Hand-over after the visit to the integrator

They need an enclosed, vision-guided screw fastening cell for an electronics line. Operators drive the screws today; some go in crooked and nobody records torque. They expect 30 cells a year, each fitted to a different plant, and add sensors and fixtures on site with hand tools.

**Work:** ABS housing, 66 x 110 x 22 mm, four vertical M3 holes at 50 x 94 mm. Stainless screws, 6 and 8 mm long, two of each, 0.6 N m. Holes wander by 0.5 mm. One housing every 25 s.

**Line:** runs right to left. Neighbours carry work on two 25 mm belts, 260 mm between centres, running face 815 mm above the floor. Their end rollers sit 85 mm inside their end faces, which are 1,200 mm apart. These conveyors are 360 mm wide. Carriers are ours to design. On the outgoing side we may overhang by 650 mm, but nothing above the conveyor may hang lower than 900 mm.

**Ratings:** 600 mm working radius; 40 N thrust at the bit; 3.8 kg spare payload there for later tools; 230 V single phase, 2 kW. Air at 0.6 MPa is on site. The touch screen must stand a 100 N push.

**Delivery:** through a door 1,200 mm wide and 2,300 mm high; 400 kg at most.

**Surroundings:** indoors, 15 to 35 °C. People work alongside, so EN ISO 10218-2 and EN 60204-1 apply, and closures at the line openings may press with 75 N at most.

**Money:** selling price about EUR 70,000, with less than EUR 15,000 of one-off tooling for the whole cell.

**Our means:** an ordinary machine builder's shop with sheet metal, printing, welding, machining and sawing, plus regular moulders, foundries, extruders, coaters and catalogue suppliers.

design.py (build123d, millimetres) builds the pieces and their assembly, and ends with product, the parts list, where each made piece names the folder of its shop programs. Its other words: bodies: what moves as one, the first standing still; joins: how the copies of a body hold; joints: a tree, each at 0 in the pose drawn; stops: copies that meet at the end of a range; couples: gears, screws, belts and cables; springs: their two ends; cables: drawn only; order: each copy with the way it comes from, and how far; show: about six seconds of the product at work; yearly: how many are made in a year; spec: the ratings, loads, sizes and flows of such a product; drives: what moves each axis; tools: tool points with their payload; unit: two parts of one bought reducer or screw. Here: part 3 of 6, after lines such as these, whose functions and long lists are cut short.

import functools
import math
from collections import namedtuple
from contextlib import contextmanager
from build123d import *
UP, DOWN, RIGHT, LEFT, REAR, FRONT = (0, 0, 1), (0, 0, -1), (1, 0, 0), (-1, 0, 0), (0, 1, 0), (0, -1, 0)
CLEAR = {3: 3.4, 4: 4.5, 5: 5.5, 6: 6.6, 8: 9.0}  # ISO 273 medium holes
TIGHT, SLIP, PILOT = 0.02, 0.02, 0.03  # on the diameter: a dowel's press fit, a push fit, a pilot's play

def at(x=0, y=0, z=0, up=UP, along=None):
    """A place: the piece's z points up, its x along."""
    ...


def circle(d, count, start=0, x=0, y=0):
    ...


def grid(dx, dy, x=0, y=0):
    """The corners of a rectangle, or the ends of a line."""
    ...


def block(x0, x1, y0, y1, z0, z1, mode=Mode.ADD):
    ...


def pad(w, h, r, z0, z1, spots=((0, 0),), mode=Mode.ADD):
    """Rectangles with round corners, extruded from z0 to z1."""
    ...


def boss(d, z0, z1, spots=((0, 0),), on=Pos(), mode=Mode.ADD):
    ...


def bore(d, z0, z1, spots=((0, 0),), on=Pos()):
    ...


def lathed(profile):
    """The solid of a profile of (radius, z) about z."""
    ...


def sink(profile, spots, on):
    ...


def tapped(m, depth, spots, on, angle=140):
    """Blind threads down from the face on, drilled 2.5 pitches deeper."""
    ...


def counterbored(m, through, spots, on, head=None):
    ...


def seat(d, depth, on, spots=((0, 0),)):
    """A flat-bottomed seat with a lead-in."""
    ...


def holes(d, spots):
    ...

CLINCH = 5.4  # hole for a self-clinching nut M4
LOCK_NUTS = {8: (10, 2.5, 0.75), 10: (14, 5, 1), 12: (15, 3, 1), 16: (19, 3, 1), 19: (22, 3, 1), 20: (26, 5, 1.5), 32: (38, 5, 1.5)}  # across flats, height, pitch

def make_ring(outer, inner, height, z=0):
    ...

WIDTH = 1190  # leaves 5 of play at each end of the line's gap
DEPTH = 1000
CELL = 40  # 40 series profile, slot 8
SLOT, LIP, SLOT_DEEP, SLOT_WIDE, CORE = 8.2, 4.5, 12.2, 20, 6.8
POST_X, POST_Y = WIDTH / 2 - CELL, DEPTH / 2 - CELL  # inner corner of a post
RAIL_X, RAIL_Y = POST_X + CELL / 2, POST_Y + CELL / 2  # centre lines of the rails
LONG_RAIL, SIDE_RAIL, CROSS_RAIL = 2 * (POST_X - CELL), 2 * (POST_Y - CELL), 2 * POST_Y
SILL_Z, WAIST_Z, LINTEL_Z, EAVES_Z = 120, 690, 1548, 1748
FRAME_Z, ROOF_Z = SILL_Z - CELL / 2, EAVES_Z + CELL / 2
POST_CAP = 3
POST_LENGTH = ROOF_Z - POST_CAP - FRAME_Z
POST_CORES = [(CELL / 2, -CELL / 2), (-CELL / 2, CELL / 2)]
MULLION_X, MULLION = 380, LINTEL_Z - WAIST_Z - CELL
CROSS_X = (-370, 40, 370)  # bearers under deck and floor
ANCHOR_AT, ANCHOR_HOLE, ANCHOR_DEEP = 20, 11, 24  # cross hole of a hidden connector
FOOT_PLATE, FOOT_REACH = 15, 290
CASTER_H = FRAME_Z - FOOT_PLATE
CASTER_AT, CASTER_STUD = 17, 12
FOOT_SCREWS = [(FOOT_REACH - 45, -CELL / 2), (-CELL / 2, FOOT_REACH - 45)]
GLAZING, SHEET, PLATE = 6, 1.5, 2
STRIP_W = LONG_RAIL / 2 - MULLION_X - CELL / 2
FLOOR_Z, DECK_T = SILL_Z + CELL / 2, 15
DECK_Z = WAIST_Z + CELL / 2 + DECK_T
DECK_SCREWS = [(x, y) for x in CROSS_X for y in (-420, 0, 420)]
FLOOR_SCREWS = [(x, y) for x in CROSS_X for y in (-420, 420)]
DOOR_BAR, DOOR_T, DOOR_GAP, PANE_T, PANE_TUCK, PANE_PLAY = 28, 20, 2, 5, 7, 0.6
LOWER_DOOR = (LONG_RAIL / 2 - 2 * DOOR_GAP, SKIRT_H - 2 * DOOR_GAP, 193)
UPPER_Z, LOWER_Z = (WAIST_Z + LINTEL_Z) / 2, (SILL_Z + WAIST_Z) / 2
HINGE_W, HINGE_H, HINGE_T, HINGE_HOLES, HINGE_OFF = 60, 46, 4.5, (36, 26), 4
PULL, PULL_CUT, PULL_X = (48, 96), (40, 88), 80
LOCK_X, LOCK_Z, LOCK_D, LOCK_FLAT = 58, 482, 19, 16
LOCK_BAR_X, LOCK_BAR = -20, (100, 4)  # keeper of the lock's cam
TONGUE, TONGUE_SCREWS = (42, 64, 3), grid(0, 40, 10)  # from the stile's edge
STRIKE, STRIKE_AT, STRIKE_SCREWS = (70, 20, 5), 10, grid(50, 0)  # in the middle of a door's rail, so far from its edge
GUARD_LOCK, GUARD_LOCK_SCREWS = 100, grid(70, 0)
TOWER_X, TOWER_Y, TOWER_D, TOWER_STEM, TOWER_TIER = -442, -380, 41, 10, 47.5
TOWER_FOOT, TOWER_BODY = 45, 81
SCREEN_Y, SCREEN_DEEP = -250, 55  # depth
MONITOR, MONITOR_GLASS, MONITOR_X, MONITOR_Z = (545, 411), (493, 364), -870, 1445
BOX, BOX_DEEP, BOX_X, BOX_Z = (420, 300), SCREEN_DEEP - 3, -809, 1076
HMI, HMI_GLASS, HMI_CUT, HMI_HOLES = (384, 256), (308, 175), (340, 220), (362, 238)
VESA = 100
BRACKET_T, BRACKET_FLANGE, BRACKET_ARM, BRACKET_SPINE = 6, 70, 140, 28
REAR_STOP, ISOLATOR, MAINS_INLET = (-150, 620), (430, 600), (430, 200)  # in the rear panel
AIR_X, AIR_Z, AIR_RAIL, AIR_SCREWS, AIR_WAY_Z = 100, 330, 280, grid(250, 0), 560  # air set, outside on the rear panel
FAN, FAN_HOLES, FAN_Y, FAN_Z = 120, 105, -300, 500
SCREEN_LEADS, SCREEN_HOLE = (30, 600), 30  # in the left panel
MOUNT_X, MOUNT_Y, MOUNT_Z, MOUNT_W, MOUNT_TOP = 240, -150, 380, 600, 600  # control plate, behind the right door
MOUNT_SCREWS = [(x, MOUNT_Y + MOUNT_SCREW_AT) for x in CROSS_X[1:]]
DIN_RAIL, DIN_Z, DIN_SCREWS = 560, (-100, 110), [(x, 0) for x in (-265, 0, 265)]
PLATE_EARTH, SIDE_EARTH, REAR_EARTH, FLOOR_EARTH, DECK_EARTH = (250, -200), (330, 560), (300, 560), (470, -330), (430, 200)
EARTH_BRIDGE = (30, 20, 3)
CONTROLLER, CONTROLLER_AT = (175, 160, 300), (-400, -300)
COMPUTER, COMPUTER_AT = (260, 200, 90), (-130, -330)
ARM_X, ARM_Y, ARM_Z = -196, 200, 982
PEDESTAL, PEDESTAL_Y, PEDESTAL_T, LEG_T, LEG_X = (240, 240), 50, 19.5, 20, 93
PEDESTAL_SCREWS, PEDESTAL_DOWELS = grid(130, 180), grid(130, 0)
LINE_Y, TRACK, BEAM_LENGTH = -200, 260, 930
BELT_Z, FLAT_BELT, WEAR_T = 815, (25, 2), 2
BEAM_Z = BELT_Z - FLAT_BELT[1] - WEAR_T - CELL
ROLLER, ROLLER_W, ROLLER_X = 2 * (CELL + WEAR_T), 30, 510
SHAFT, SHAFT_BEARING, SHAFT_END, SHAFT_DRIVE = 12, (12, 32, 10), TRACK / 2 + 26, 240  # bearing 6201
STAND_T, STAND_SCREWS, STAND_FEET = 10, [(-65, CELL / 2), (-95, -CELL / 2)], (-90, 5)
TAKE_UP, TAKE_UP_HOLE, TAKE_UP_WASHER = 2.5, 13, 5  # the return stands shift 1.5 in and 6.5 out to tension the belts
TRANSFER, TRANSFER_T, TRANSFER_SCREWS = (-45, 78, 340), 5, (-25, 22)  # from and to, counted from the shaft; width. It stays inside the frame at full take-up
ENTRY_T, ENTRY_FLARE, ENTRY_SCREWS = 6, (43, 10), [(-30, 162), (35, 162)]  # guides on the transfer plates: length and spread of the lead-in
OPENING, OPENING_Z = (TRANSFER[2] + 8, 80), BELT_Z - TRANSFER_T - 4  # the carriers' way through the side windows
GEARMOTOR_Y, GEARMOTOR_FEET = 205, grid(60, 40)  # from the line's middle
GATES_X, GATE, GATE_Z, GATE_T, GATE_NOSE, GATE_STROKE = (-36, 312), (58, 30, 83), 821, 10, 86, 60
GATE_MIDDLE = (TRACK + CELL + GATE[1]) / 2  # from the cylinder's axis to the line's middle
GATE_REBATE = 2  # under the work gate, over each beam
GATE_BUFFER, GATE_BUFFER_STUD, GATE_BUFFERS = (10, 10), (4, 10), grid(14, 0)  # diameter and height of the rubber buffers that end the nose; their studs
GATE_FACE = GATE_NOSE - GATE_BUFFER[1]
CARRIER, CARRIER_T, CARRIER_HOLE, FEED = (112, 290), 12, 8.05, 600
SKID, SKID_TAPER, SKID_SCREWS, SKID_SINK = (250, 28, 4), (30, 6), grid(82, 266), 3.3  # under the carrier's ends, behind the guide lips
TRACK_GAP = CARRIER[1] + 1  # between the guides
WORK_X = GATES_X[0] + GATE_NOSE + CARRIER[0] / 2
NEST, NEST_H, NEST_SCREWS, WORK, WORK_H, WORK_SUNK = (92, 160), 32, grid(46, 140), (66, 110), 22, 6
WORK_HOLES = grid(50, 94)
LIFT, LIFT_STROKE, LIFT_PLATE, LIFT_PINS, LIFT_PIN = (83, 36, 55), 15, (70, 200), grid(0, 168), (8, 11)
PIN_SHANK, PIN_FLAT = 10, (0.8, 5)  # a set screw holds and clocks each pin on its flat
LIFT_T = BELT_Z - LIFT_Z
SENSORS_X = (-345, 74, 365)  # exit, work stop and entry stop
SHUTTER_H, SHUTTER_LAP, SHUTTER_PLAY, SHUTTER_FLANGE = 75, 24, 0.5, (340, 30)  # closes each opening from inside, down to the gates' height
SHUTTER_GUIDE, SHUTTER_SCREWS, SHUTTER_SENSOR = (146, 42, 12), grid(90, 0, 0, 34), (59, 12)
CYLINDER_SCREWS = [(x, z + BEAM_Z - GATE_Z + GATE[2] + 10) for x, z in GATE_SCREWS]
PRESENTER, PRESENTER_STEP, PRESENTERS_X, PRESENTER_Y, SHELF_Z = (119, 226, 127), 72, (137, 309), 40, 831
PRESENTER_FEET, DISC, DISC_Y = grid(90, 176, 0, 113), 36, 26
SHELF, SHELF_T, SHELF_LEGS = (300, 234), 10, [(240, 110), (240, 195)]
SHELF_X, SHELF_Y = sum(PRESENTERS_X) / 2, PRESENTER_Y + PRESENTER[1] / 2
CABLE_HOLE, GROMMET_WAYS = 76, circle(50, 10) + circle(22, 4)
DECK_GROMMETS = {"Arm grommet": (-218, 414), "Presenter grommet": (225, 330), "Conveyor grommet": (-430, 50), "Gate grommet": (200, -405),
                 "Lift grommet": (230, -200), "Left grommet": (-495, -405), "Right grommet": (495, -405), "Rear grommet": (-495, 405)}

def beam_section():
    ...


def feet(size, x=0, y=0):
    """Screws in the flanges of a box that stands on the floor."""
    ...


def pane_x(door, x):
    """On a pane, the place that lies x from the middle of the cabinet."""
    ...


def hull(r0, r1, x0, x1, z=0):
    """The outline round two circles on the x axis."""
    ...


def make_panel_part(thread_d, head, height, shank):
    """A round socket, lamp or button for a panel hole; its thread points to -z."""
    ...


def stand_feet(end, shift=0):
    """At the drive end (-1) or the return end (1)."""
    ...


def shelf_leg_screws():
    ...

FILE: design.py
def make_deck():
    with BuildPart() as deck:
        with BuildSketch():
            RectangleRounded(2 * POST_X - 2, 2 * POST_Y - 2, 5)
            holes(CLEAR[6], DECK_SCREWS + [(x - ROLLER_X, y + LINE_Y + GEARMOTOR_Y) for x, y in GEARMOTOR_FEET])
            with Locations((ARM_X, ARM_Y + PEDESTAL_Y)):
                holes(CLEAR[8], PEDESTAL_SCREWS)
                holes(6 - TIGHT, PEDESTAL_DOWELS)
            holes(CLEAR[8], shelf_leg_screws())
            holes(CLEAR[5], stand_feet(-1) + grid(0, 32, WORK_X, LINE_Y))
            holes(TAKE_UP_HOLE, stand_feet(1, TAKE_UP))
            holes(5, [DECK_EARTH])
            holes(CABLE_HOLE, DECK_GROMMETS.values())
        extrude(amount=DECK_T)
    return deck.part


def make_conveyor_beam():
    with BuildPart() as beam:
        extrude(beam_section(), BEAM_LENGTH / 2, both=True)
        bore(4 - TIGHT, CELL / 2, CELL, on=at(up=REAR))  # for the wear strip's pin
    return beam.part


@functools.cache
def wear_section():
    """The belt's bed, with a lip that guides the carrier and a foot that slides into the beam's slot."""
    lip, neck = (TRACK_GAP - TRACK) / 2, SLOT / 2 - 0.15
    foot = [(neck, 0), (neck, -LIP - 0.2), (6, -LIP - 0.2), (6, -LIP - 2.5)]
    with BuildSketch() as section:
        Polygon((-CELL / 2, 0), *[(-x, y) for x, y in foot], *foot[::-1], (CELL / 2, 0), (CELL / 2, 9), (lip, 9), (lip, WEAR_T), (-CELL / 2, WEAR_T), align=None)
        with Locations((0, -LIP)):
            RectangleRounded(3.6, 2 * LIP, 1, mode=Mode.SUBTRACT)
    return section.sketch


def make_wear_strip():
    """Pinned in the middle, it is free to grow toward both ends."""
    with BuildPart() as strip:
        extrude(wear_section(), BEAM_LENGTH / 2 - 2, both=True)
        bore(4.2, -CELL, WEAR_T, on=at(up=REAR))
    return strip.part


def make_take_up_washer():
    """Thick enough to bridge the wide hole."""
    return make_ring(2 * TAKE_UP_HOLE, CLEAR[5], TAKE_UP_WASHER)


def transfer_screws():
    return [(x, k * (TRACK - CELL - STAND_T) / 2) for x in TRANSFER_SCREWS for k in (-1, 1)]


def make_transfer_plate():
    """Bears the carrier from the rollers through the window, and covers the belts' nips; the shaft is x = 0."""
    x0, x1, w = TRANSFER
    with BuildPart() as plate:
        with BuildSketch() as outline:
            with Locations(((x0 + x1) / 2, 0)):
                Rectangle(x1 - x0, w)
            with Locations(*grid(0, TRACK, x0)):
                Rectangle(2 * (26 - x0), ROLLER_W + 4, mode=Mode.SUBTRACT)
            fillet(outline.vertices(), 1.5)
            holes(4, entry_screws())
        extrude(amount=TRANSFER_T)
        counterbored(4, TRANSFER_T, transfer_screws(), Pos(0, 0, TRANSFER_T), 2.4)
    return plate.part


def entry_screws():
    return [(x, k * y) for x, y in ENTRY_SCREWS for k in (-1, 1)]


def make_entry_guide():
    """Carries the wear strip's lip on to the wall, and flares out there; turned over, it serves the other side."""
    (x0, x1, w), (run, spread_by), lip = TRANSFER, ENTRY_FLARE, TRACK_GAP / 2
    with BuildPart() as guide:
        with BuildSketch() as outline:
            Polygon((x0, lip), (x1 - run, lip), (x1, lip + spread_by), (x1, w / 2), (x0, w / 2), align=None)
            fillet(outline.vertices(), 2)
            holes(CLEAR[4], ENTRY_SCREWS)
        extrude(amount=ENTRY_T)
    return guide.part


@functools.cache
def shutter_leaf():
    """Its lower edge is y = 0."""
    with BuildSketch() as leaf:
        RectangleRounded(OPENING[0] + 2 * SHUTTER_LAP, SHUTTER_H - 2 * SHEET, 3, align=(Align.CENTER, Align.MIN))
    return leaf.sketch


SHUTTER_AXIS = GATE[1] / 2 - SHUTTER_PLAY - SHEET  # the cylinder's, behind the leaf


def make_shutter():
    """Its flange stiffens it, and is screwed under the cylinder's head."""
    with BuildPart() as shutter:
        extrude(shutter_leaf(), SHEET, dir=UP)
        flange(*SHUTTER_FLANGE, SHEET, Rot(0, 0, 90) * Pos(SHUTTER_H - 2 * SHEET, 0))
        bore(CLEAR[5], 0, SHUTTER_H, grid(22, 0, 0, SHUTTER_AXIS), at(up=REAR))
    return shutter.part


def make_shutter_guide():
    """The opening's edge is y = 0. The shutter runs in its rebate, against the window; either end takes the sensor."""
    length, w, t = SHUTTER_GUIDE
    with BuildPart() as guide:
        pad(length, w, 2, 0, t, [(0, w / 2)])
        block(-length, length, 0, SHUTTER_LAP + 1, t - SHEET - 2 * SHUTTER_PLAY, t, Mode.SUBTRACT)
        bore(CLEAR[5], 0, t, SHUTTER_SCREWS)
        bore(12, 0, t, grid(2 * SHUTTER_SENSOR[0], 0, 0, SHUTTER_SENSOR[1]))
    return guide.part

def make_flat_belt():
    (w, t), r = FLAT_BELT, ROLLER / 2
    with BuildPart() as belt:
        extrude(hull(r + t, r + t, -ROLLER_X, ROLLER_X, -w / 2), w, dir=UP)
        extrude(hull(r, r, -ROLLER_X, ROLLER_X, -w / 2), w, dir=UP, mode=Mode.SUBTRACT)
    return belt.part


def make_conveyor_stand():
    """Carries a beam's end and a shaft's bearing; the shaft is the origin."""
    foot = DECK_Z - BEAM_Z
    with BuildPart() as stand:
        pad(140, CELL - 2 - foot, 3, -STAND_T / 2, STAND_T / 2, [(-40, (CELL - 2 + foot) / 2)])
        seat(SHAFT_BEARING[1] + SLIP, STAND_T, Pos(0, 0, STAND_T / 2))
        bore(CLEAR[6], -STAND_T, STAND_T, STAND_SCREWS)
        tapped(5, 12, [(x, 0) for x in STAND_FEET], at(y=foot, up=FRONT))
        tapped(4, 9.5, [(x, 0) for x in TRANSFER_SCREWS], at(y=CELL - 2, up=REAR))
    return stand.part


ROLLER_SCREW_Z = CELL / 2 + ROLLER_W / 2 + 5


def roller_profile():
    """From the outer hub to the inner one, which bears on the bearing's inner ring at z = 0."""
    r, z0, z1 = ROLLER / 2, (CELL - ROLLER_W) / 2, (CELL + ROLLER_W) / 2
    rim = r + 1.5  # flanges guide the belt
    return [(13.5, z1 + 10), (14, z1 + 9.5), (14, z1), (rim, z1), (rim, z1 - 2), (r, z1 - 2), (r, z0 + 2), (rim, z0 + 2), (rim, z0), (9, z0), (9, 0)]


def make_belt_roller():
    profile = roller_profile()
    with BuildPart() as roller:
        add(lathed([(SHAFT / 2 + 0.01, profile[0][1]), *profile, (SHAFT / 2 + 0.01, 0)]))
        bore(5, 0, 14, on=at(z=ROLLER_SCREW_Z, up=RIGHT))
    return roller.part


SHAFT_FLATS, SHAFT_KEY = [s * ((TRACK - CELL) / 2 + ROLLER_SCREW_Z) for s in (-1, 1)], (4, 28, 2.5)


def cross_shaft(end):
    r = SHAFT / 2
    with BuildPart() as shaft:
        add(lathed([(0, end), (r - 0.5, end), (r, end - 0.5), (r, 0.5 - SHAFT_END), (r - 0.5, -SHAFT_END), (0, -SHAFT_END)]))
        for z in SHAFT_FLATS:
            block(r - 1, r, -r, r, z - 4, z + 4, Mode.SUBTRACT)
        if end > SHAFT_END:
            with BuildSketch(Plane(at(r, 0, GEARMOTOR_Y, RIGHT, UP))):
                SlotOverall(SHAFT_KEY[1], SHAFT_KEY[0])  # keyway to DIN 6885
            extrude(amount=-SHAFT_KEY[2], mode=Mode.SUBTRACT)
    return shaft.part


def make_drive_shaft():
    return cross_shaft(SHAFT_DRIVE)


def make_return_shaft():
    return cross_shaft(SHAFT_END)


def make_shaft_key():
    with BuildPart() as key:
        with BuildSketch():
            SlotOverall(SHAFT_KEY[1], SHAFT_KEY[0])
        extrude(amount=SHAFT_KEY[0])
    return key.part


def make_gearmotor():
    """Worm gearmotor with a hollow output along y through the origin."""
    foot = DECK_Z - BEAM_Z
    with BuildPart() as unit:
        pad(80, 60, 5, foot, 44)
        pad(76, 60, 8, 44, 52)
        boss(60, 52, 170)
        block(25, 52, -20, 20, 100, 150)
        bore(25.1, -30, 30, on=at(up=REAR))
        bore(50.1, -10.1, 10.1, on=at(up=REAR))
        bore(6, foot, foot + 12, GEARMOTOR_FEET)
    return unit.part


def make_gearmotor_output():
    with BuildPart() as sleeve:
        boss(25, -31, 31)
        boss(50, -10, 10)
        bore(SHAFT + SLIP, -31, 31)
        block(0, SHAFT / 2 + 1.8, -2, 2, -31, 31, Mode.SUBTRACT)
    return sleeve.part


def guide_rods(size):
    return grid(size[0] - 16, 0)


def cylinder_ports(size):
    w, t, h = size
    return [at(w / 2, 5 - t / 2, z, RIGHT) for z in (12, h - 12)]


def make_guided_cylinder(size):
    """Air cylinder with two guide rods; its body stands on z = 0."""
    w, t, h = size
    with BuildPart() as body:
        pad(w, t, 2, 0, h)
        bore(10.1, 2, h, guide_rods(size))
        bore(8.1, 14, h)
        for port in cylinder_ports(size):
            bore(5, -5, 0, on=port)
        if size is GATE:
            counterbored(5, t, CYLINDER_SCREWS, at(y=-t / 2, up=FRONT), 6.5)
        else:
            bore(5, 0, 11, grid(32, 0))
    return body.part


def make_cylinder_head(size):
    """The head plate with its rods, drawn in."""
    w, t, h = size
    with BuildPart() as head:
        pad(w - 2, t - 2, 2, h + 1, h + 10)
        boss(10, 2, h + 1, guide_rods(size))
        boss(8, 14, h + 1)
        bore(5, h + 1, h + 10, grid(22, 0))
    return head.part


def gate_bar(nose):
    """Bridges the line, over the carriers' skids; the cylinder's axis is the origin."""
    (w, t, _), middle = GATE, GATE_MIDDLE
    with BuildPart() as gate:
        with BuildSketch() as outline:
            far = middle + (TRACK + CELL) / 2
            tip = [(w / 2, middle - 20), (nose, middle - 20), (nose, middle + 20), (w / 2, middle + 20)] if nose else []
            Polygon((-w / 2, -t / 2), (w / 2, -t / 2), *tip, (w / 2, far), (-w / 2, far), align=None)
            fillet(outline.vertices(), 6.5)
        extrude(amount=GATE_T)
        counterbored(5, GATE_T, grid(22, 0), Pos(0, 0, GATE_T))
    return gate.part


BUFFER_SEAT = at(GATE_FACE, GATE_MIDDLE, GATE_T / 2, RIGHT)


def make_gate():
    """The buffers on its nose stop the carrier over the lift, which raises the skids' ends towards the two rebates."""
    m, length = GATE_BUFFER_STUD
    with BuildPart() as gate:
        add(gate_bar(GATE_FACE))
        tapped(m, length + 2, GATE_BUFFERS, BUFFER_SEAT)
        with Locations(*grid(0, TRACK, 0, GATE_MIDDLE)):
            Box(2 * GATE[0], CELL, 2 * GATE_REBATE, mode=Mode.SUBTRACT)
    return gate.part


def make_gate_buffer():
    """Rubber, bonded to a steel disc whose stud points to -z."""
    (d, h), (m, length) = GATE_BUFFER, GATE_BUFFER_STUD
    with BuildPart() as buffer:
        boss(d, 0, h)
        fillet(buffer.edges().sort_by(Axis.Z)[-1], 1)
        boss(m, -length, 0)
    return buffer.part


def make_entry_gate():
    """Narrower than the gap that the skids keep between two carriers, so it parts a queue."""
    return gate_bar(0)


def make_lift_plate():
    with BuildPart() as plate:
        pad(*LIFT_PLATE, 8, 0, LIFT_T)
        counterbored(5, LIFT_T, grid(0, 22), Pos(0, 0, LIFT_T), 5.2)
        bore(LIFT_PIN[0], 0, LIFT_T, LIFT_PINS)
        for x, y in LIFT_PINS:
            bore(4, 0, LIFT_PLATE[1], on=at(x, y, LIFT_T - PIN_SHANK / 2, REAR if y > 0 else FRONT))
    return plate.part


def make_pin(d, length):
    return lathed([(0, 0), (d / 2 - 0.4, 0), (d / 2, 0.8), (d / 2, length - 0.8), (d / 2 - 0.4, length), (0, length)])


def make_locating_pin(diamond):
    """The lift plate's top is z = 0, and the flat looks to +y. The diamond pin only clocks the carrier."""
    r, h = (LIFT_PIN[0] - SLIP) / 2, LIFT_PIN[1]
    with BuildPart() as pin:
        add(lathed([(0, -PIN_SHANK), (r - 0.4, -PIN_SHANK), (r, 0.8 - PIN_SHANK), (r, 4), (1.5, h), (0, h)]))
        block(-r, r, LIFT_PIN[0] / 2 - PIN_FLAT[0], r, -(PIN_SHANK + PIN_FLAT[1]) / 2, -(PIN_SHANK - PIN_FLAT[1]) / 2, Mode.SUBTRACT)
        if diamond:
            with Locations(*[Rot(0, 0, a) * Pos(r + 2, 0, h / 2) for a in (60, 120, 240, 300)]):
                Box(7, 2 * r, h, mode=Mode.SUBTRACT)
    return pin.part


def make_carrier():
    with BuildPart() as carrier:
        pad(*CARRIER, 6, 0, CARRIER_T)
        with Locations(*grid(0, CARRIER[1])):
            Box(2 * CARRIER[0], 2 * SKID[1], 2 * SKID[2], mode=Mode.SUBTRACT)  # rebates for the skids
        sink([(0, 0), (CARRIER_HOLE / 2 + 1, 0), (CARRIER_HOLE / 2, -1), (CARRIER_HOLE / 2, -CARRIER_T), (0, -CARRIER_T)], LIFT_PINS, at(up=DOWN))
        counterbored(5, CARRIER_T, NEST_SCREWS, at(up=DOWN))
        counterbored(5, CARRIER_T, SKID_SCREWS, Pos(0, 0, CARRIER_T), SKID_SINK)
    return carrier.part


def make_skid():
    """Longer than the 175 between the rollers of two stations, so that a belt always drives the carrier. It also spaces a queue, so that the shutter
    closes between the carrier at the entry gate and the next. It lies as under the carrier's rear end."""
    (length, w, t), (run, taper), edge = SKID, SKID_TAPER, CARRIER[1] / 2
    half = [(length / 2, edge - w), (length / 2, edge - taper), (length / 2 - run, edge)]
    with BuildPart() as skid:
        with BuildSketch() as outline:
            Polygon(*half, *[(-x, y) for x, y in half[::-1]], align=None)
            fillet(outline.vertices(), 3)
            holes(5, [(x, y) for x, y in SKID_SCREWS if y > 0])
        extrude(amount=t)
    return skid.part


def make_nest():
    with BuildPart() as nest:
        pad(*NEST, 3, 0, NEST_H)
        pad(WORK[0] + 0.2, WORK[1] + 0.2, 6.5, NEST_H - WORK_SUNK, NEST_H, mode=Mode.SUBTRACT)
        tapped(5, 11, NEST_SCREWS, at(up=DOWN))
        tapped(5, 8, grid(42, 0), at(0, -NEST[1] / 2, 22, FRONT))  # for the clamps of other work
    return nest.part


def make_workpiece():
    with BuildPart() as work:
        pad(*WORK, 7, 0, WORK_H)
        chamfer(work.edges().group_by(Axis.Z)[-1], 2.5)
        bore(3, WORK_H - 8, WORK_H, WORK_HOLES)
    return work.part


def make_carrier_sensor():
    """Looks over the rear beam; its foot is screwed to the beam's upper slot."""
    with BuildPart() as sensor:
        block(-9, 9, -10, 30, 0, 4)
        block(-11, 11, 30, 44, -4, 22)
        boss(5, 44, 46, grid(10, 0, 0, -8), at(up=REAR))
        bore(CLEAR[5], 0, 4)
    return sensor.part


def make_shelf_leg():
    length = SHELF_Z - SHELF_T - DECK_Z
    with BuildPart() as leg:
        extrude(beam_section(), length, dir=UP)
        for z in (0, length - 20):
            bore(8, z, z + 20, grid(0, CELL))
    return leg.part


def make_shelf():
    with BuildPart() as shelf:
        pad(*SHELF, 4, 0, SHELF_T)
        counterbored(8, SHELF_T, [(x - SHELF_X, y - SHELF_Y) for x, y in shelf_leg_screws()], Pos(0, 0, SHELF_T), 5)
        bore(CLEAR[4], 0, SHELF_T, [(x + p - SHELF_X, y + PRESENTER_Y - SHELF_Y) for p in PRESENTERS_X for x, y in PRESENTER_FEET])
    return shelf.part


HOPPER_FACE = at(0, 52, PRESENTER_STEP, FRONT) * Rot(-12, 0, 0)
PRESENTER_SCREWS = [(at(up=FRONT), grid(29, 0, 0, 18)), (HOPPER_FACE, [(22, 13), (22, 28)]), (Pos(0, 0, PRESENTER_STEP), grid(96, 0, 0, 14)),
                    *[(at(s * PRESENTER[0] / 2, up=(s, 0, 0)), [(y, s * 8) for y in (40, 200)]) for s in (-1, 1)]]


def make_presenter():
    """The middle of its front lower edge is the origin: drive case, and hopper with the rail's outlet."""
    w, d, h = PRESENTER
    with BuildPart() as case:
        pad(w - 2, d - 50, 5, PRESENTER_STEP, h, [(0, d / 2 + 24)])
        split(bisect_by=Plane(HOPPER_FACE), keep=Keep.BOTTOM)
        chamfer(case.faces().sort_by(Axis.Z)[-1].edges(), 2)
        pad(w, d, 6, 0, PRESENTER_STEP, [(0, d / 2)])
        pad(w - 22, 110, 2, 45, h, [(0, 140)], Mode.SUBTRACT)
        pad(w - 16, 116, 2, h - 2, h, [(0, 140)], Mode.SUBTRACT)
        block(-9, 9, 45, 90, PRESENTER_STEP, PRESENTER_STEP + 16, Mode.SUBTRACT)
        for x in (-3.6, 1.6):
            block(x, x + 2, DISC_Y + DISC / 2 + 0.5, 195, 45, PRESENTER_STEP + 3)  # the rail
        block(-13, 13, 0, 5, 39, PRESENTER_STEP, Mode.SUBTRACT)
        bore(8.1, PRESENTER_STEP - 20, PRESENTER_STEP, [(0, DISC_Y)])
        bore(4, 0, 8, PRESENTER_FEET)
        block(20, 40, 204, 218, h, h + 3)  # mains switch
        for face, spots in PRESENTER_SCREWS:
            bore(3, -7, 0, spots, face)
    return case.part


def make_presenter_lid():
    with BuildPart() as lid:
        pad(PRESENTER[0] - 16.4, 115.6, 2, PRESENTER[2] - 2, PRESENTER[2], [(0, 140)])
        block(-10, 10, 188, 194, PRESENTER[2], PRESENTER[2] + 2)
    return lid.part


def make_presenter_guide():
    """The dark sensor bracket in the notch, with the light barrier's two heads."""
    with BuildPart() as guide:
        block(-12.9, 12.9, 2, 5, 39, PRESENTER_STEP + 1)
        block(-34, 34, 2, 5, PRESENTER_STEP, PRESENTER_STEP + 1)
        pad(12, 12, 1, PRESENTER_STEP, PRESENTER_STEP + 6, grid(58, 0, 0, 8))
    return guide.part


def make_presenter_disc():
    with BuildPart() as disc:
        boss(DISC, 0.2, 3)
        boss(8, -20, 4)
        bore(3.2, 0, 3, circle(DISC - 2, 4))
    return disc.part


# ---------------------------------------------------------------- screens, tower and controls
def flange(length, height, t, place):
    """A right-angle bend of radius t and its leg: it starts on the y axis of that place, and turns toward -z."""
    with BuildSketch(Plane(place * at(up=FRONT)), mode=Mode.PRIVATE) as section:
        with Locations((0, -t)):
            Circle(2 * t)
            Circle(t, mode=Mode.SUBTRACT)
            Rectangle(2 * t, 2 * t, align=Align.MIN, mode=Mode.INTERSECT)
        with Locations((t, t - height)):
            Rectangle(t, height - 2 * t, align=Align.MIN)
    extrude(section.sketch, length / 2, both=True)


BRACKET_Z = (BOX_Z - BRACKET_ARM / 2, EAVES_Z + 14)
BRACKET_HOLES = [(y, z) for y in (30, 56) for z in (LINTEL_Z, EAVES_Z)]


@functools.cache
def bracket_web():
    """The side wall is x = 0 and y is the height; an arm reaches behind each screen."""
    with BuildSketch() as web:
        with Locations((-BRACKET_SPINE, BRACKET_Z[0])):
            Rectangle(BRACKET_SPINE - 2 * BRACKET_T, BRACKET_Z[1] - BRACKET_Z[0], align=Align.MIN)
        for x, z in ((MONITOR_X + WIDTH / 2, MONITOR_Z), (BOX_X + WIDTH / 2, BOX_Z)):
            with Locations((x - BRACKET_ARM / 2, z - BRACKET_ARM / 2)):
                Rectangle(BRACKET_ARM / 2 - x - BRACKET_SPINE, BRACKET_ARM, align=Align.MIN)
            holes(CLEAR[4], grid(VESA, VESA, x, z))  # VESA 100
            holes(30, [(x, z)])
        fillet([v for v in web.face().outer_wire().vertices() if v.X < -2 * BRACKET_T - 1], 3)
    return web.sketch


def make_screen_bracket():
    with BuildPart() as bracket:
        extrude(bracket_web(), BRACKET_T, dir=UP)
        flange(BRACKET_Z[1] - BRACKET_Z[0], BRACKET_FLANGE, BRACKET_T, Pos(-2 * BRACKET_T, sum(BRACKET_Z) / 2))
        bore(CLEAR[6], -BRACKET_T, 0, [(z, BRACKET_T - y) for y, z in BRACKET_HOLES], at(up=RIGHT))
    return bracket.part


def make_monitor():
    """Its front is z = 0."""
    with BuildPart() as monitor:
        pad(*MONITOR, 3, -28, 0)
        pad(MONITOR[0] - 120, MONITOR[1] - 100, 12, -SCREEN_DEEP, -28)
        pad(*[side + 3 for side in MONITOR_GLASS], 1, -3, 0, mode=Mode.SUBTRACT)
        bore(4, -SCREEN_DEEP, 10 - SCREEN_DEEP, grid(VESA, VESA))
    return monitor.part


def make_glass(size):
    with BuildPart() as glass:
        pad(*size, 1, -3, -1)
    return glass.part


@functools.cache
def box_front():
    with BuildSketch() as front:
        Rectangle(BOX[0] - 4 * SHEET, BOX[1] - 4 * SHEET)
        RectangleRounded(*HMI_CUT, 3, mode=Mode.SUBTRACT)
        holes(CLEAR[4], grid(*HMI_HOLES))
    return front.sketch


def box_side(k):
    return BOX[1 - k % 2] - 4 * SHEET - 2


def make_panel_box():
    with BuildPart() as box:
        extrude(box_front(), SHEET, dir=UP)
        for k in range(4):
            flange(box_side(k), BOX_DEEP, SHEET, Rot(0, 0, 90 * k) * Pos(BOX[k % 2] / 2 - 2 * SHEET, 0))
    return box.part


def make_box_back():
    with BuildPart() as back:
        pad(BOX[0] - 2 * SHEET - 1, BOX[1] - 2 * SHEET - 1, 3, 0, PLATE)
        bore(CLEAR[4], 0, PLATE, grid(*HMI_HOLES))
        bore(CLINCH, 0, PLATE, grid(VESA, VESA))
        bore(24, 0, PLATE)
    return back.part


def make_touch_panel():
    """Its bezel bears on z = 0."""
    with BuildPart() as unit:
        pad(*HMI, 6, 0, 8)
        chamfer(unit.edges().group_by(Axis.Z)[-1], 1.5)
        pad(HMI_CUT[0] - 1, HMI_CUT[1] - 1, 3, -36, 0)
        pad(*[side + 3 for side in HMI_GLASS], 1, 5, 8, mode=Mode.SUBTRACT)
        bore(4, 0, 6.8, grid(*HMI_HOLES))
    return unit.part


def make_tower():
    """Stem and buzzer; the roof's top is z = 0."""
    r, stem = TOWER_D / 2, TOWER_STEM / 2
    return lathed([(3, -14), (stem, -14), (stem, TOWER_FOOT), (r - 1, TOWER_FOOT), (r, TOWER_FOOT + 1), (r, TOWER_FOOT + TOWER_BODY), (0, TOWER_FOOT + TOWER_BODY), (0, TOWER_FOOT + 10), (3, TOWER_FOOT + 10)])


def make_tier(height=TOWER_TIER, edge=0.6):
    r = TOWER_D / 2
    return lathed([(0, 0), (r, 0), (r, height - edge), (r - edge, height), (0, height)])


def make_din_rail(length, spots):
    """Top-hat rail 35 x 7.5, EN 60715."""
    with BuildPart() as bar:
        block(-length / 2, length / 2, -13.5, 13.5, 0, 7.5)
        block(-length / 2, length / 2, -17.5, 17.5, 6.5, 7.5)
        block(-length / 2, length / 2, -12.5, 12.5, 1, 7.5, Mode.SUBTRACT)
        bore(CLEAR[4], 0, 1, spots)
    return bar.part


def make_rail_unit(w, h, d):
    """A unit that snaps on the rail, with a row of terminals above and below."""
    ways = [(w / max(w // 9, 2) * (k + 0.5) - w / 2, s * (h / 2 - 6)) for k in range(int(max(w // 9, 2))) for s in (-1, 1)]
    with BuildPart() as unit:
        block(-w / 2, w / 2, -h / 2, h / 2, 4.5, 0.7 * d)
        block(-w / 2, w / 2, 12 - h / 2, h / 2 - 12, 0.7 * d, d)
        block(-w / 2, w / 2, -17.5, 17.5, 6.5, 7.5, Mode.SUBTRACT)
        block(-w / 2, w / 2, -16.9, 16.9, 4.5, 6.5, Mode.SUBTRACT)
        with BuildSketch(Plane(Pos(0, 0, 0.7 * d))):
            with Locations(*ways):
                Rectangle(5, 5)
        extrude(amount=-6, mode=Mode.SUBTRACT)
    return unit.part


def make_floor_unit(size):
    """A cased unit with two foot flanges, vents in its sides and sockets on its front."""
    w, d, h = size
    with BuildPart() as unit:
        pad(w, d, 4, 0, h)
        block(-w / 2 - 18, w / 2 + 18, 8 - d / 2, d / 2 - 8, 0, PLATE)
        bore(CLEAR[4], 0, PLATE, feet(size))
        with Locations(*[(s * w / 2, y, h / 2) for s in (-1, 1) for y in range(-50, 51, 10)]):
            Box(4, 4, 0.6 * h, mode=Mode.SUBTRACT)
        with Locations(*[(x, -d / 2, h / 2) for x in range(-60, 61, 40)]):
            Box(24, 16, 0.3 * h)
    return unit.part


def make_earth_lug():
    with BuildPart() as lug:
        boss(10, 0, 0.8)
        block(-12, 0, -2, 2, 0, 0.8)
        boss(5, 9, 18, on=at(z=2.5, up=LEFT))
        bore(5.3, 0, 0.8)
    return lug.part


def make_earth_bridge():
    """Spans a slot, and carries the lug's screw load onto both lips."""
    with BuildPart() as bridge:
        pad(*EARTH_BRIDGE[:2], 2, 0, EARTH_BRIDGE[2])
        bore(CLEAR[5], 0, EARTH_BRIDGE[2])
    return bridge.part


def make_cable_clamp():
    """Grips the screens' four leads, which run along y."""
    with BuildPart() as clamp:
        block(-11, 11, -6, 6, 0, 24)
        block(11, 30, -6, 6, 0, 4)
        bore(5, -6, 6, grid(8, 6, 0, 15), at(up=FRONT))
        bore(CLEAR[5], 0, 4, [(22, 0)])
    return clamp.part


def make_stop_button():
    return lathed([(0, -14), (11, -14), (11, 0), (15, 0), (15, 12), (11, 13), (11, 20), (20, 21), (20, 28), (16, 33), (0, 35)])


def make_isolator_knob():
    with BuildPart() as knob:
        add(make_panel_part(22, 46, 12, 14))
        pad(10, 44, 3, 8, 28)
    return knob.part


def make_contact_block():
    """Screws on from behind the panel."""
    with BuildPart() as body:
        pad(30, 40, 3, -48, 0)
        bore(22, -14, 0)
    return body.part


def make_fan():
    with BuildPart() as fan:
        pad(FAN, FAN, 6, 0, 25)
        bore(FAN - 4, 0, 25)
        block(-FAN / 2 + 1, FAN / 2 - 1, -3, 3, 22, 25)
        block(-3, 3, -FAN / 2 + 1, FAN / 2 - 1, 22, 25)
        for d in (56, 72, 88, 104):
            add(make_ring(d + 2, d - 2, 2, 23))  # finger guard
        boss(42, 22, 25)
        boss(8, 6, 22)
        bore(4, 0, 25, grid(FAN_HOLES, FAN_HOLES))
    return fan.part


def make_impeller():
    with BuildPart() as impeller:
        with Locations(*[Rot(0, 0, 360 * k / 7) * Pos(36, 0, 12) * Rot(30, 0, 0) for k in range(7)]):
            Box(38, 26, 1.5)
        boss(44, 3, 21.9)
        bore(8.1, 5.9, 22)
    return impeller.part


# ---------------------------------------------------------------- layout, in the order of assembly
PLACES, BODIES, JOINS, JOINTS, STOPS, EARTHS, BENCHES = {}, {"frame": []}, [], [], [], [], [[]]


def point(place, x=0, y=0, z=0):
    return [round(v, 4) for v in (place * Pos(x, y, z)).position]


def way(place, direction=UP):
    """A direction of that place, in the product's frame."""
    return [round(v, 6) for v in (place * Pos(*direction)).position - place.position]


def spread(place, spots, z=0):
    return [place * Pos(x, y, z) for x, y in spots]


def put(name, places, come=UP, travel=60, on="frame", **how):
    """Adds copies of a piece, and the step that brings them in; with come=None they go in with the step before."""
    places = places if isinstance(places, list) else [places]
    known = PLACES.setdefault(name, [])
    names = [f"{name}-{len(known) + k + 1}" for k in range(len(places))]
    known += places
    BODIES.setdefault(on, []).extend(names)
    if come is None:
        BENCHES[-1][-1]["put"] += names
    else:
        BENCHES[-1].append({"put": list(names), **(how if "path" in how or "in_place" in how else {"from": list(come), "travel": travel, **how})})
    return names


def screws(name, place, spots=((0, 0),), z=0, on="frame", then=()):
    """Screws that bear on the face z of that place; then is their further way out of a narrow place."""
    travel = int(name.split("x")[-1]) + 4
    return put(name, spread(place, spots, z), way(place), travel, on, **({"path": [[travel * v for v in way(place)], *then]} if then else {}))


def nuts(m, place, spots=((0, 0),), turn=0):
    """Hammer nuts under the face of that place: each drops into its slot and turns a quarter."""
    for spot in spread(place, spots):
        put(f"Hammer nut M{m}", spot * Rot(0, 0, turn), way(spot), 14, turn={"at": point(spot), "axis": way(spot), "angle": 90})


@contextmanager
def bench(name, come=UP, travel=100, **how):
    """What is put inside is built aside first, and comes in as one."""
    BENCHES.append([])
    yield
    steps = BENCHES.pop()
    BENCHES[-1] += [{"group": name, "steps": steps}, {"put": ["@" + name], **(how or {"from": list(come), "travel": travel})}]


def join(first, second, how):
    JOINS.extend([a, b, how] for a in first for b in second)


def joint(name, kind, on, moves, place, limits=None, axis=UP, **more):
    JOINTS.append({"name": name, "type": kind, "on": on, "moves": moves, "at": point(place), "axis": way(place, axis), **({"range": list(limits)} if limits else {}), **more})


def stop(name, value, first, second):
    STOPS.append({"joint": name, "at": value, "between": [first, second]})


def frame_bar(piece, length, place, come, travel):
    """A profile with a connector in each end, slid along the slots of the two profiles that it joins."""
    with bench(f"{piece} {len(PLACES.get(piece, [])) + 1} with connectors", come, travel):
        put(piece, place)
        for s in (-1, 1):
            put("Anchor barrel", place * at(s * (length / 2 - ANCHOR_AT), up=REAR), way(place, REAR), 30)
            put("Anchor", place * at(s * length / 2, up=(s, 0, 0)), way(place, (s, 0, 0)), 30)


def upright(x, y, z, thickness, facing=FRONT):
    """The place of a panel that stands centred on a slot."""
    return at(x, y, z, facing) * Pos(0, 0, -thickness / 2)


def glaze(name, gasket, place, come, travel):
    """A panel takes its gasket, and slides into the slots with it."""
    with bench(f"{name} {len(PLACES.get(name, [])) + 1} in its gasket", come, travel):
        put(name, place)
        put(gasket, place, in_place="wound")


def clinch(face, spots, sheet):
    join(put("CLINCH M4", spread(face, spots), way(face), 10), sheet, "press")


def earth(place, wall=None, screw="ISO7380 M5x10"):
    """An earth point on that face: a bolt and nut through a sheet so thick, or a screw into what is tapped."""
    if wall:
        screws(screw, place * at(z=-wall, up=DOWN))
    put("Earth washer", place, way(place), 12)
    put("Earth lug", place * Pos(0, 0, 0.6), way(place), 12)
    put("ISO4032 M5" if wall else screw, place * Pos(0, 0, 1.4), way(place), 18)
    EARTHS.append(place * Pos(-18, 0, 3.1))


def door(name, size, side, wall, z, stile, pane_piece):
    """A door in the front or rear wall, hung at the left (-1) or right (1); its own x runs from the hinge edge inward."""
    w, h, hinges = size
    place = wall * Pos(side * (w + DOOR_GAP), -DEPTH / 2, z) * Rot(0, 90 + 90 * side, 0)
    face = place * at(w / 2, (DOOR_T - PANE_T) / 2, 0, FRONT)
    pins = [place * at(-HINGE_OFF, -HINGE_T, s * hinges, FRONT) for s in (-1, 1)]
    corners = [place * Pos(x, 0, s * h / 2) * Rot(0, turn, 0) for x, s, turn in ((0, -1, 0), (0, 1, 90), (w, 1, 180), (w, -1, 270))]
    for pin in pins:
        nuts(5, pin * Pos(0, 0, -HINGE_T), grid(0, HINGE_HOLES[1], -HINGE_HOLES[0] / 2), 90)
    with bench(name, way(wall, FRONT), 80):
        first = put(f"{stile} hinge stile", place, on=name)
        keys = [put("Door corner", corner, way(place, (0, 0, s)), 30, name) for corner, s in zip(corners, (-1, 1))]
        rails = [put(f"{stile} door rail", place * Pos(w / 2, 0, s * h / 2) * Rot(0, 90 * s, 0), way(place, RIGHT), 30, name) for s in (-1, 1)]
        sheet = put(pane_piece, face * Pos(0, 0, -PANE_T), way(place, RIGHT), w, name)
        with bench(name + " free stile", way(place, RIGHT), 40):
            edge = place * Pos(w, 0, 0) * Rot(0, 180, 0)
            last = put("Tongue stile" if pane_piece == "Door panel" else f"{stile} stile", edge, on=name)
            keys += [put("Door corner", corner, way(place, (0, 0, s)), 30, name) for corner, s in zip(corners[2:], (1, -1))]
        for key, bars in zip(keys, (first + rails[0], first + rails[1], last + rails[1], last + rails[0])):
            join(key, bars, "glue")
        join(put("Pull", face * Pos(pane_x(size, PULL_X), 0), way(face), 25, name), sheet, "snap")
        put("Pull floor", face * Pos(pane_x(size, PULL_X), 0), None, on=name)
        back = wall * at(side * (w / 2 + DOOR_GAP), DOOR_T - DEPTH / 2, z + h / 2 - STRIKE_AT, REAR)
        strike = put("Coded strike" if stile == "Upper" else "Strike", back, way(back), 10, name)
        screws("ISO10642 M5x10", back, STRIKE_SCREWS, STRIKE[2], name)  # on a coded strike, with threadlocker and sealed sockets
        if pane_piece == "Door panel":
            put("Door tongue", edge * at(y=DOOR_T, up=REAR), REAR, 10, name)
            screws("ISO7380 M4x8", edge * at(y=DOOR_T, up=REAR), TONGUE_SCREWS, TONGUE[2], name)
        if pane_piece == "Lock panel":
            lock = face * Pos(pane_x(size, LOCK_X), LOWER_Z - LOCK_Z)
            put("Lock barrel", lock, way(lock), 45, name)
            put("Lock nut M19", lock * Pos(0, 0, -PANE_T - 3), way(lock, DOWN), 40, name)
            put("Lock plug", lock, way(lock, DOWN), 45, "lock cam")
            joint("lock", "hinge", name, "lock cam", lock, (0, 90), holds_by=["Lock barrel-1", "Lock plug-1"])
    for pin in pins:
        fixed = put("Hinge frame leaf", pin, way(pin), 20)
        moving = put("Hinge door leaf", pin, None, on=name)
        screws("ISO10642 M5x16", pin, grid(0, HINGE_HOLES[1], -HINGE_HOLES[0] / 2))
        screws("ISO10642 M5x10", pin, grid(0, HINGE_HOLES[1], HINGE_HOLES[0] / 2), on=name)
    first = {"Lock panel": {"after": {"lock": 90}}, "Door panel": {"after": {"lock": 90, "lower right door": 90}}}.get(pane_piece, {})
    joint(name, "hinge", "frame", name, pins[0], (0, 180), FRONT, **first)
    stop(name, 180, fixed[0], moving[0])
    stop(name, 0, strike[0], CATCHES[name])


CORNERS = [Pos(x * POST_X, y * POST_Y) * Rot(0, 0, turn) for x, y, turn in ((-1, -1, 0), (1, -1, 90), (1, 1, 180), (-1, 1, 270))]
FRONT_WALL, REAR_WALL = Pos(), Rot(0, 0, 180)
CATCHES = {}


def long_rails(z):
    for wall in (FRONT_WALL, REAR_WALL):
        frame_bar("Long rail", LONG_RAIL, wall * Pos(0, -RAIL_Y, z), UP, ROOF_Z - z + 30)


def side_rails(z):
    for turn in (-90, 90):
        frame_bar("Side rail", SIDE_RAIL, Rot(0, 0, turn) * Pos(0, -RAIL_X, z), UP, ROOF_Z - z + 30)


def ladder(z):
    """Front and rear rail with three bearers between them."""
    long_rails(z)
    for x in CROSS_X:
        frame_bar("Bearer", CROSS_RAIL, at(x, 0, z, LEFT, REAR), RIGHT, LONG_RAIL / 2 - x + 40)


def catch(name, piece, spots, place):
    nuts(6, place, spots)
    CATCHES[name] = put(piece, place, way(place), 30)[0]
    screws("ISO4762 M6x16", place, spots, 5)


def doors(size, z, stile, leaves):
    piece, spots = ("Guard lock", GUARD_LOCK_SCREWS) if stile == "Upper" else ("Catch", [(0, 0)])
    for name, side, wall, _ in leaves:
        catch(name, piece, spots, wall * at(side * (size[0] / 2 + DOOR_GAP), -POST_Y, z + size[1] / 2 + DOOR_GAP + CELL / 2, REAR, LEFT))
    for name, side, wall, pane_piece in leaves:
        door(name, size, side, wall, z, stile, pane_piece)


# Frame, from the floor up: every rail and panel slides down the slots of the posts.
put("Corner post", [corner * Pos(0, 0, FRAME_Z) for corner in CORNERS])
with bench("sills", UP, POST_LENGTH + 20):
    ladder(SILL_Z)
side_rails(SILL_Z)
for k, corner in enumerate(CORNERS):
    under = corner * at(z=FRAME_Z, up=DOWN) * Rot(0, 0, -90)
    nuts(6, under, FOOT_SCREWS[:1])
    nuts(6, under, FOOT_SCREWS[1:], 90)
    put("Caster plate", corner * Pos(0, 0, CASTER_H), DOWN, 30)
    screws("ISO4762 M8x25", under, POST_CORES, FOOT_PLATE - 8.5)
    screws("ISO4762 M6x25", under, FOOT_SCREWS, FOOT_PLATE)
    caster = Pos(point(corner, CASTER_AT, CASTER_AT)) * Rot(0, 0, 180 * (k in (1, 2)))
    put("Caster", caster, DOWN, 30)
    for part in ("Caster wheel", "Caster dial", "Caster pad"):  # they stand on their pads; swivel, wheel and dial have no joints
        put(part, caster, None)
nuts(6, Pos(0, 0, FLOOR_Z), FLOOR_SCREWS + MOUNT_SCREWS, 90)
with bench("floor", UP, POST_LENGTH):
    floor = put("Floor", Pos(0, 0, FLOOR_Z))
    clinch(at(z=FLOOR_Z, up=DOWN), [(x, -y) for x, y in feet(CONTROLLER, *CONTROLLER_AT) + feet(COMPUTER, *COMPUTER_AT)], floor)
    earth(Pos(*FLOOR_EARTH, FLOOR_Z + PLATE), PLATE)
screws("ISO7380 M6x12", Pos(0, 0, FLOOR_Z + PLATE), FLOOR_SCREWS)
for name, s in (("Left panel", -1), ("Right panel", 1)):
    glaze(name, "Side gasket", upright(s * RAIL_X, 0, LOWER_Z, SHEET, RIGHT), UP, POST_LENGTH)
    earth(at(s * (RAIL_X - SHEET / 2), *SIDE_EARTH, (-s, 0, 0), FRONT), SHEET)
glaze("Rear panel", "Rear gasket", upright(0, RAIL_Y, LOWER_Z, SHEET), UP, POST_LENGTH)
earth(at(REAR_EARTH[0], RAIL_Y - SHEET / 2, REAR_EARTH[1], FRONT), SHEET)

# Controls in the lower cabinet, within reach of its doors. The air set is outside, so that nothing drains or exhausts among them
CONTROL, AIR = at(MOUNT_X, MOUNT_Y, MOUNT_Z, FRONT), at(AIR_X, RAIL_Y + SHEET / 2, AIR_Z, REAR, LEFT)
RAILS = [CONTROL * Pos(0, DIN_Z[0], PLATE), CONTROL * Pos(0, DIN_Z[1], PLATE), AIR]

RAIL_UNITS = {  # name: as sold, width, height, depth, grams, colour, rail, x
    "Breaker": ("miniature circuit breaker 2-pole C16, 230 V", 36, 85, 75, 220, "white plastic", 1, 255),
    "Mains filter": ("mains filter 250 V 16 A for DIN rail", 55, 110, 70, 450, "zinc steel", 1, 202),
    "Contactor": ("pair of safety contactors 3-pole 18 A, 24 V coils, mirror contacts", 90, 85, 95, 980, "dark grey plastic", 1, 122),
    "Safety relay": ("programmable two-channel safety relay 24 V, with delayed and guard-lock outputs and manual reset", 45, 100, 115, 290, "yellow plastic", 1, 47),
    "Power supply": ("DIN rail power supply 24 V 240 W, 10 A", 63, 125, 115, 1000, "aluminium", 1, -17),
    "Presenter supply": ("DIN rail power supply 15 V 60 W, 4 A", 53, 90, 60, 190, "dark grey plastic", 1, -85),
    "PLC": ("PLC 24 V, 24 inputs, 16 transistor outputs, Ethernet", 150, 90, 80, 560, "light grey plastic", 1, -197),
    "Terminals": ("terminal blocks 2.5 mm2, 20 ways, eight for earth and six with fuses", 120, 60, 48, 260, "grey plastic", 0, 200),
    "Driver amplifier": ("screwdriver servo amplifier 230 V 100 W with torque control and safe torque off", 55, 150, 130, 900, "dark grey plastic", 0, 70),
    "Speed controller": ("inverter 230 V 0.2 kW for DIN rail", 68, 128, 100, 700, "dark grey plastic", 0, -30),
    "Light controller": ("LED light controller 24 V 1 A", 45, 95, 100, 250, "black plastic", 0, -130),
    "Air set": ("filter regulator G1/4 with dump valve 24 V, 0.5 MPa", 80, 150, 70, 620, "light grey plastic", 2, -95),
    "Valve island": ("manifold with five 5/2 solenoid valves 24 V and exhaust throttles, four of them behind a regulator set to 0.25 MPa", 120, 100, 60, 760, "aluminium", 2, 20),
    "Ejector": ("vacuum ejector with valve 24 V and vacuum switch", 20, 100, 70, 120, "white plastic", 2, 105)}
UNIT_AT = {name: RAILS[row] * Pos(x, 0) for name, (*_, row, x) in RAIL_UNITS.items()}


def din_rail(piece, row, spots):
    din = put(piece, RAILS[row], way(RAILS[row]), 20)
    screws("ISO7380 M4x6", RAILS[row], spots, 1)
    for name in [name for name, unit in RAIL_UNITS.items() if unit[6] == row]:
        join(put(name, UNIT_AT[name], way(RAILS[row]), 20), din, "snap")


with bench("control plate", UP, POST_LENGTH):
    mount = put("Control plate", CONTROL)
    clinch(CONTROL * at(up=DOWN), [(x, -z) for x, _ in DIN_SCREWS for z in DIN_Z], mount)
    earth(CONTROL * Pos(*PLATE_EARTH, PLATE), PLATE)
    for row in (0, 1):
        din_rail("DIN rail", row, DIN_SCREWS)
screws("ISO7380 M6x12", Pos(0, 0, FLOOR_Z + 2 * PLATE), MOUNT_SCREWS)
clinch(AIR * at(z=-SHEET, up=DOWN), AIR_SCREWS, ["Rear panel-1"])
din_rail("Air rail", 2, AIR_SCREWS)
for name, size, spot in (("Arm controller", CONTROLLER, CONTROLLER_AT), ("Vision PC", COMPUTER, COMPUTER_AT)):
    put(name, Pos(*spot, FLOOR_Z + PLATE), UP, 40)
    screws("ISO7380 M4x6", Pos(*spot, FLOOR_Z + 2 * PLATE), feet(size))


def side_face(side, y, z, wall=SHEET):
    return at(side * (RAIL_X + wall / 2), y, z, (side, 0, 0))


def rear_face(x, z):
    return at(x, RAIL_Y + SHEET / 2, z, REAR)


def through_panel(name, nut, place, wall, height, on="frame"):
    """A part that goes into a panel from outside, and the nut or block that screws on behind."""
    put(name, place, way(place), 25, on)
    put(nut, place * Pos(0, 0, -wall - height), way(place, DOWN), 20, on)


def unions(face, spots, wall, on="frame"):
    for place in spread(face, spots):
        through_panel("Bulkhead union", "Lock nut M8", place * Rot(0, 0, 30), wall, LOCK_NUTS[8][1], on)


through_panel("Mains gland", "Lock nut M20", rear_face(*MAINS_INLET), SHEET, 5)
through_panel("Isolator knob", "Isolator block", rear_face(*ISOLATOR), SHEET, 0)
through_panel("Stop button", "Stop block", rear_face(*REAR_STOP), SHEET, 0)
GROMMETS = {"Panel grommet": side_face(-1, *SCREEN_LEADS), "Air grommet": rear_face(AIR_X, AIR_WAY_Z), **{name: Pos(*spot, DECK_Z) for name, spot in DECK_GROMMETS.items()}}
for name in ("Panel grommet", "Air grommet"):
    put(name, GROMMETS[name], way(GROMMETS[name]), 10)
FAN_AT = at(RAIL_X - SHEET / 2, FAN_Y, FAN_Z, LEFT)
put("Fan", FAN_AT, LEFT, 30)
put("Impeller", FAN_AT, None, on="impeller")
screws("ISO7380 M4x12", side_face(1, FAN_Y, FAN_Z), grid(FAN_HOLES, FAN_HOLES))
joint("fan", "hinge", "frame", "impeller", FAN_AT)

with bench("waist", UP, POST_LENGTH):
    ladder(WAIST_Z)
    ears = [(x, -y) for x, y in MOUNT_SCREWS]
    nuts(6, at(z=WAIST_Z - CELL / 2, up=DOWN), ears, 90)
    frame_earth = at(CROSS_X[2], DECK_EARTH[1], WAIST_Z - CELL / 2, DOWN, FRONT)
    nuts(5, frame_earth)
    put("Earth bridge", frame_earth, DOWN, 12)
    earth(frame_earth * Pos(0, 0, EARTH_BRIDGE[2]), screw="ISO7380 M5x14")
    for wall in (FRONT_WALL, REAR_WALL):
        for s in (-1, 1):
            frame_bar("Mullion", MULLION, wall * at(s * MULLION_X, -RAIL_Y, UPPER_Z, LEFT, UP), way(wall, (s, 0, 0)), 180)
        frame_bar("Long rail", LONG_RAIL, wall * Pos(0, -RAIL_Y, LINTEL_Z), RIGHT, LONG_RAIL)
        for s in (-1, 1):
            glaze("Strip panel", "Strip gasket", wall * upright(s * (LONG_RAIL - STRIP_W) / 2, -RAIL_Y, UPPER_Z, GLAZING), way(wall, (s, 0, 0)), 160)
side_rails(WAIST_Z)
screws("ISO7380 M6x12", at(z=WAIST_Z - CELL / 2, up=DOWN), ears, PLATE, then=[[-80, 80, 0], [0, 0, ROOF_Z - WAIST_Z + 60]])
doors(LOWER_DOOR, LOWER_Z, "Lower", [("lower left door", -1, FRONT_WALL, "Door panel"), ("lower right door", 1, FRONT_WALL, "Lock panel")])
keeper = at(LOCK_BAR_X, -POST_Y + LOCK_BAR[1], LOWER_Z, FRONT)
nuts(6, keeper * at(z=LOCK_BAR[1], up=DOWN), grid(0, WAIST_Z - SILL_Z))
put("Lock bar", keeper, path=[[-30, 0, 0], [0, 0, WAIST_Z]])
screws("ISO7380 M6x12", keeper * at(up=DOWN), grid(0, WAIST_Z - SILL_Z))
for s in (-1, 1):
    glaze("Side window", "Window gasket", upright(s * RAIL_X, 0, UPPER_Z, GLAZING, RIGHT), UP, ROOF_Z - WAIST_Z)
side_rails(LINTEL_Z)
for s in (-1, 1):
    glaze("Header panel", "Header gasket", upright(0, s * RAIL_Y, (LINTEL_Z + EAVES_Z) / 2, GLAZING), UP, 220)
    glaze("Side header", "Side header gasket", upright(s * RAIL_X, 0, (LINTEL_Z + EAVES_Z) / 2, GLAZING, RIGHT), UP, 220)
long_rails(EAVES_Z)
side_rails(EAVES_Z)
for k, corner in enumerate(CORNERS):
    join(put("Post cap", corner * Pos(0, 0, ROOF_Z - POST_CAP), UP, 20), [f"Corner post-{k + 1}"], "press")

# The deck is fitted out on the bench, then lowered in.
DECK_TOP = Pos(0, 0, DECK_Z)
PRESENTERS = [Pos(x, PRESENTER_Y, SHELF_Z) for x in PRESENTERS_X]
GATES = [Pos(x, LINE_Y - GATE_MIDDLE, GATE_Z - GATE[2] - 10) for x in GATES_X]
SENSORS = [at(x, LINE_Y + (TRACK + CELL) / 2, BEAM_Z + CELL / 2, REAR, LEFT) for x in SENSORS_X]
GEARMOTOR, LIFT_AT, CARRIER_AT = Pos(-ROLLER_X, LINE_Y + GEARMOTOR_Y, BEAM_Z), at(WORK_X, LINE_Y, DECK_Z, UP, REAR), Pos(WORK_X, LINE_Y, BELT_Z)


def from_below(name, spots, z=DECK_Z - DECK_T, on="frame"):
    screws(name, at(z=z, up=DOWN), [(x, -y) for x, y in spots], on=on)


def bearing(name, place, come, housing, on, turns, how="press"):
    outer = put(name + " outer ring", place, come, 15, on)
    join(outer, housing, how)
    return put(name + " inner ring", place, None, on=turns)
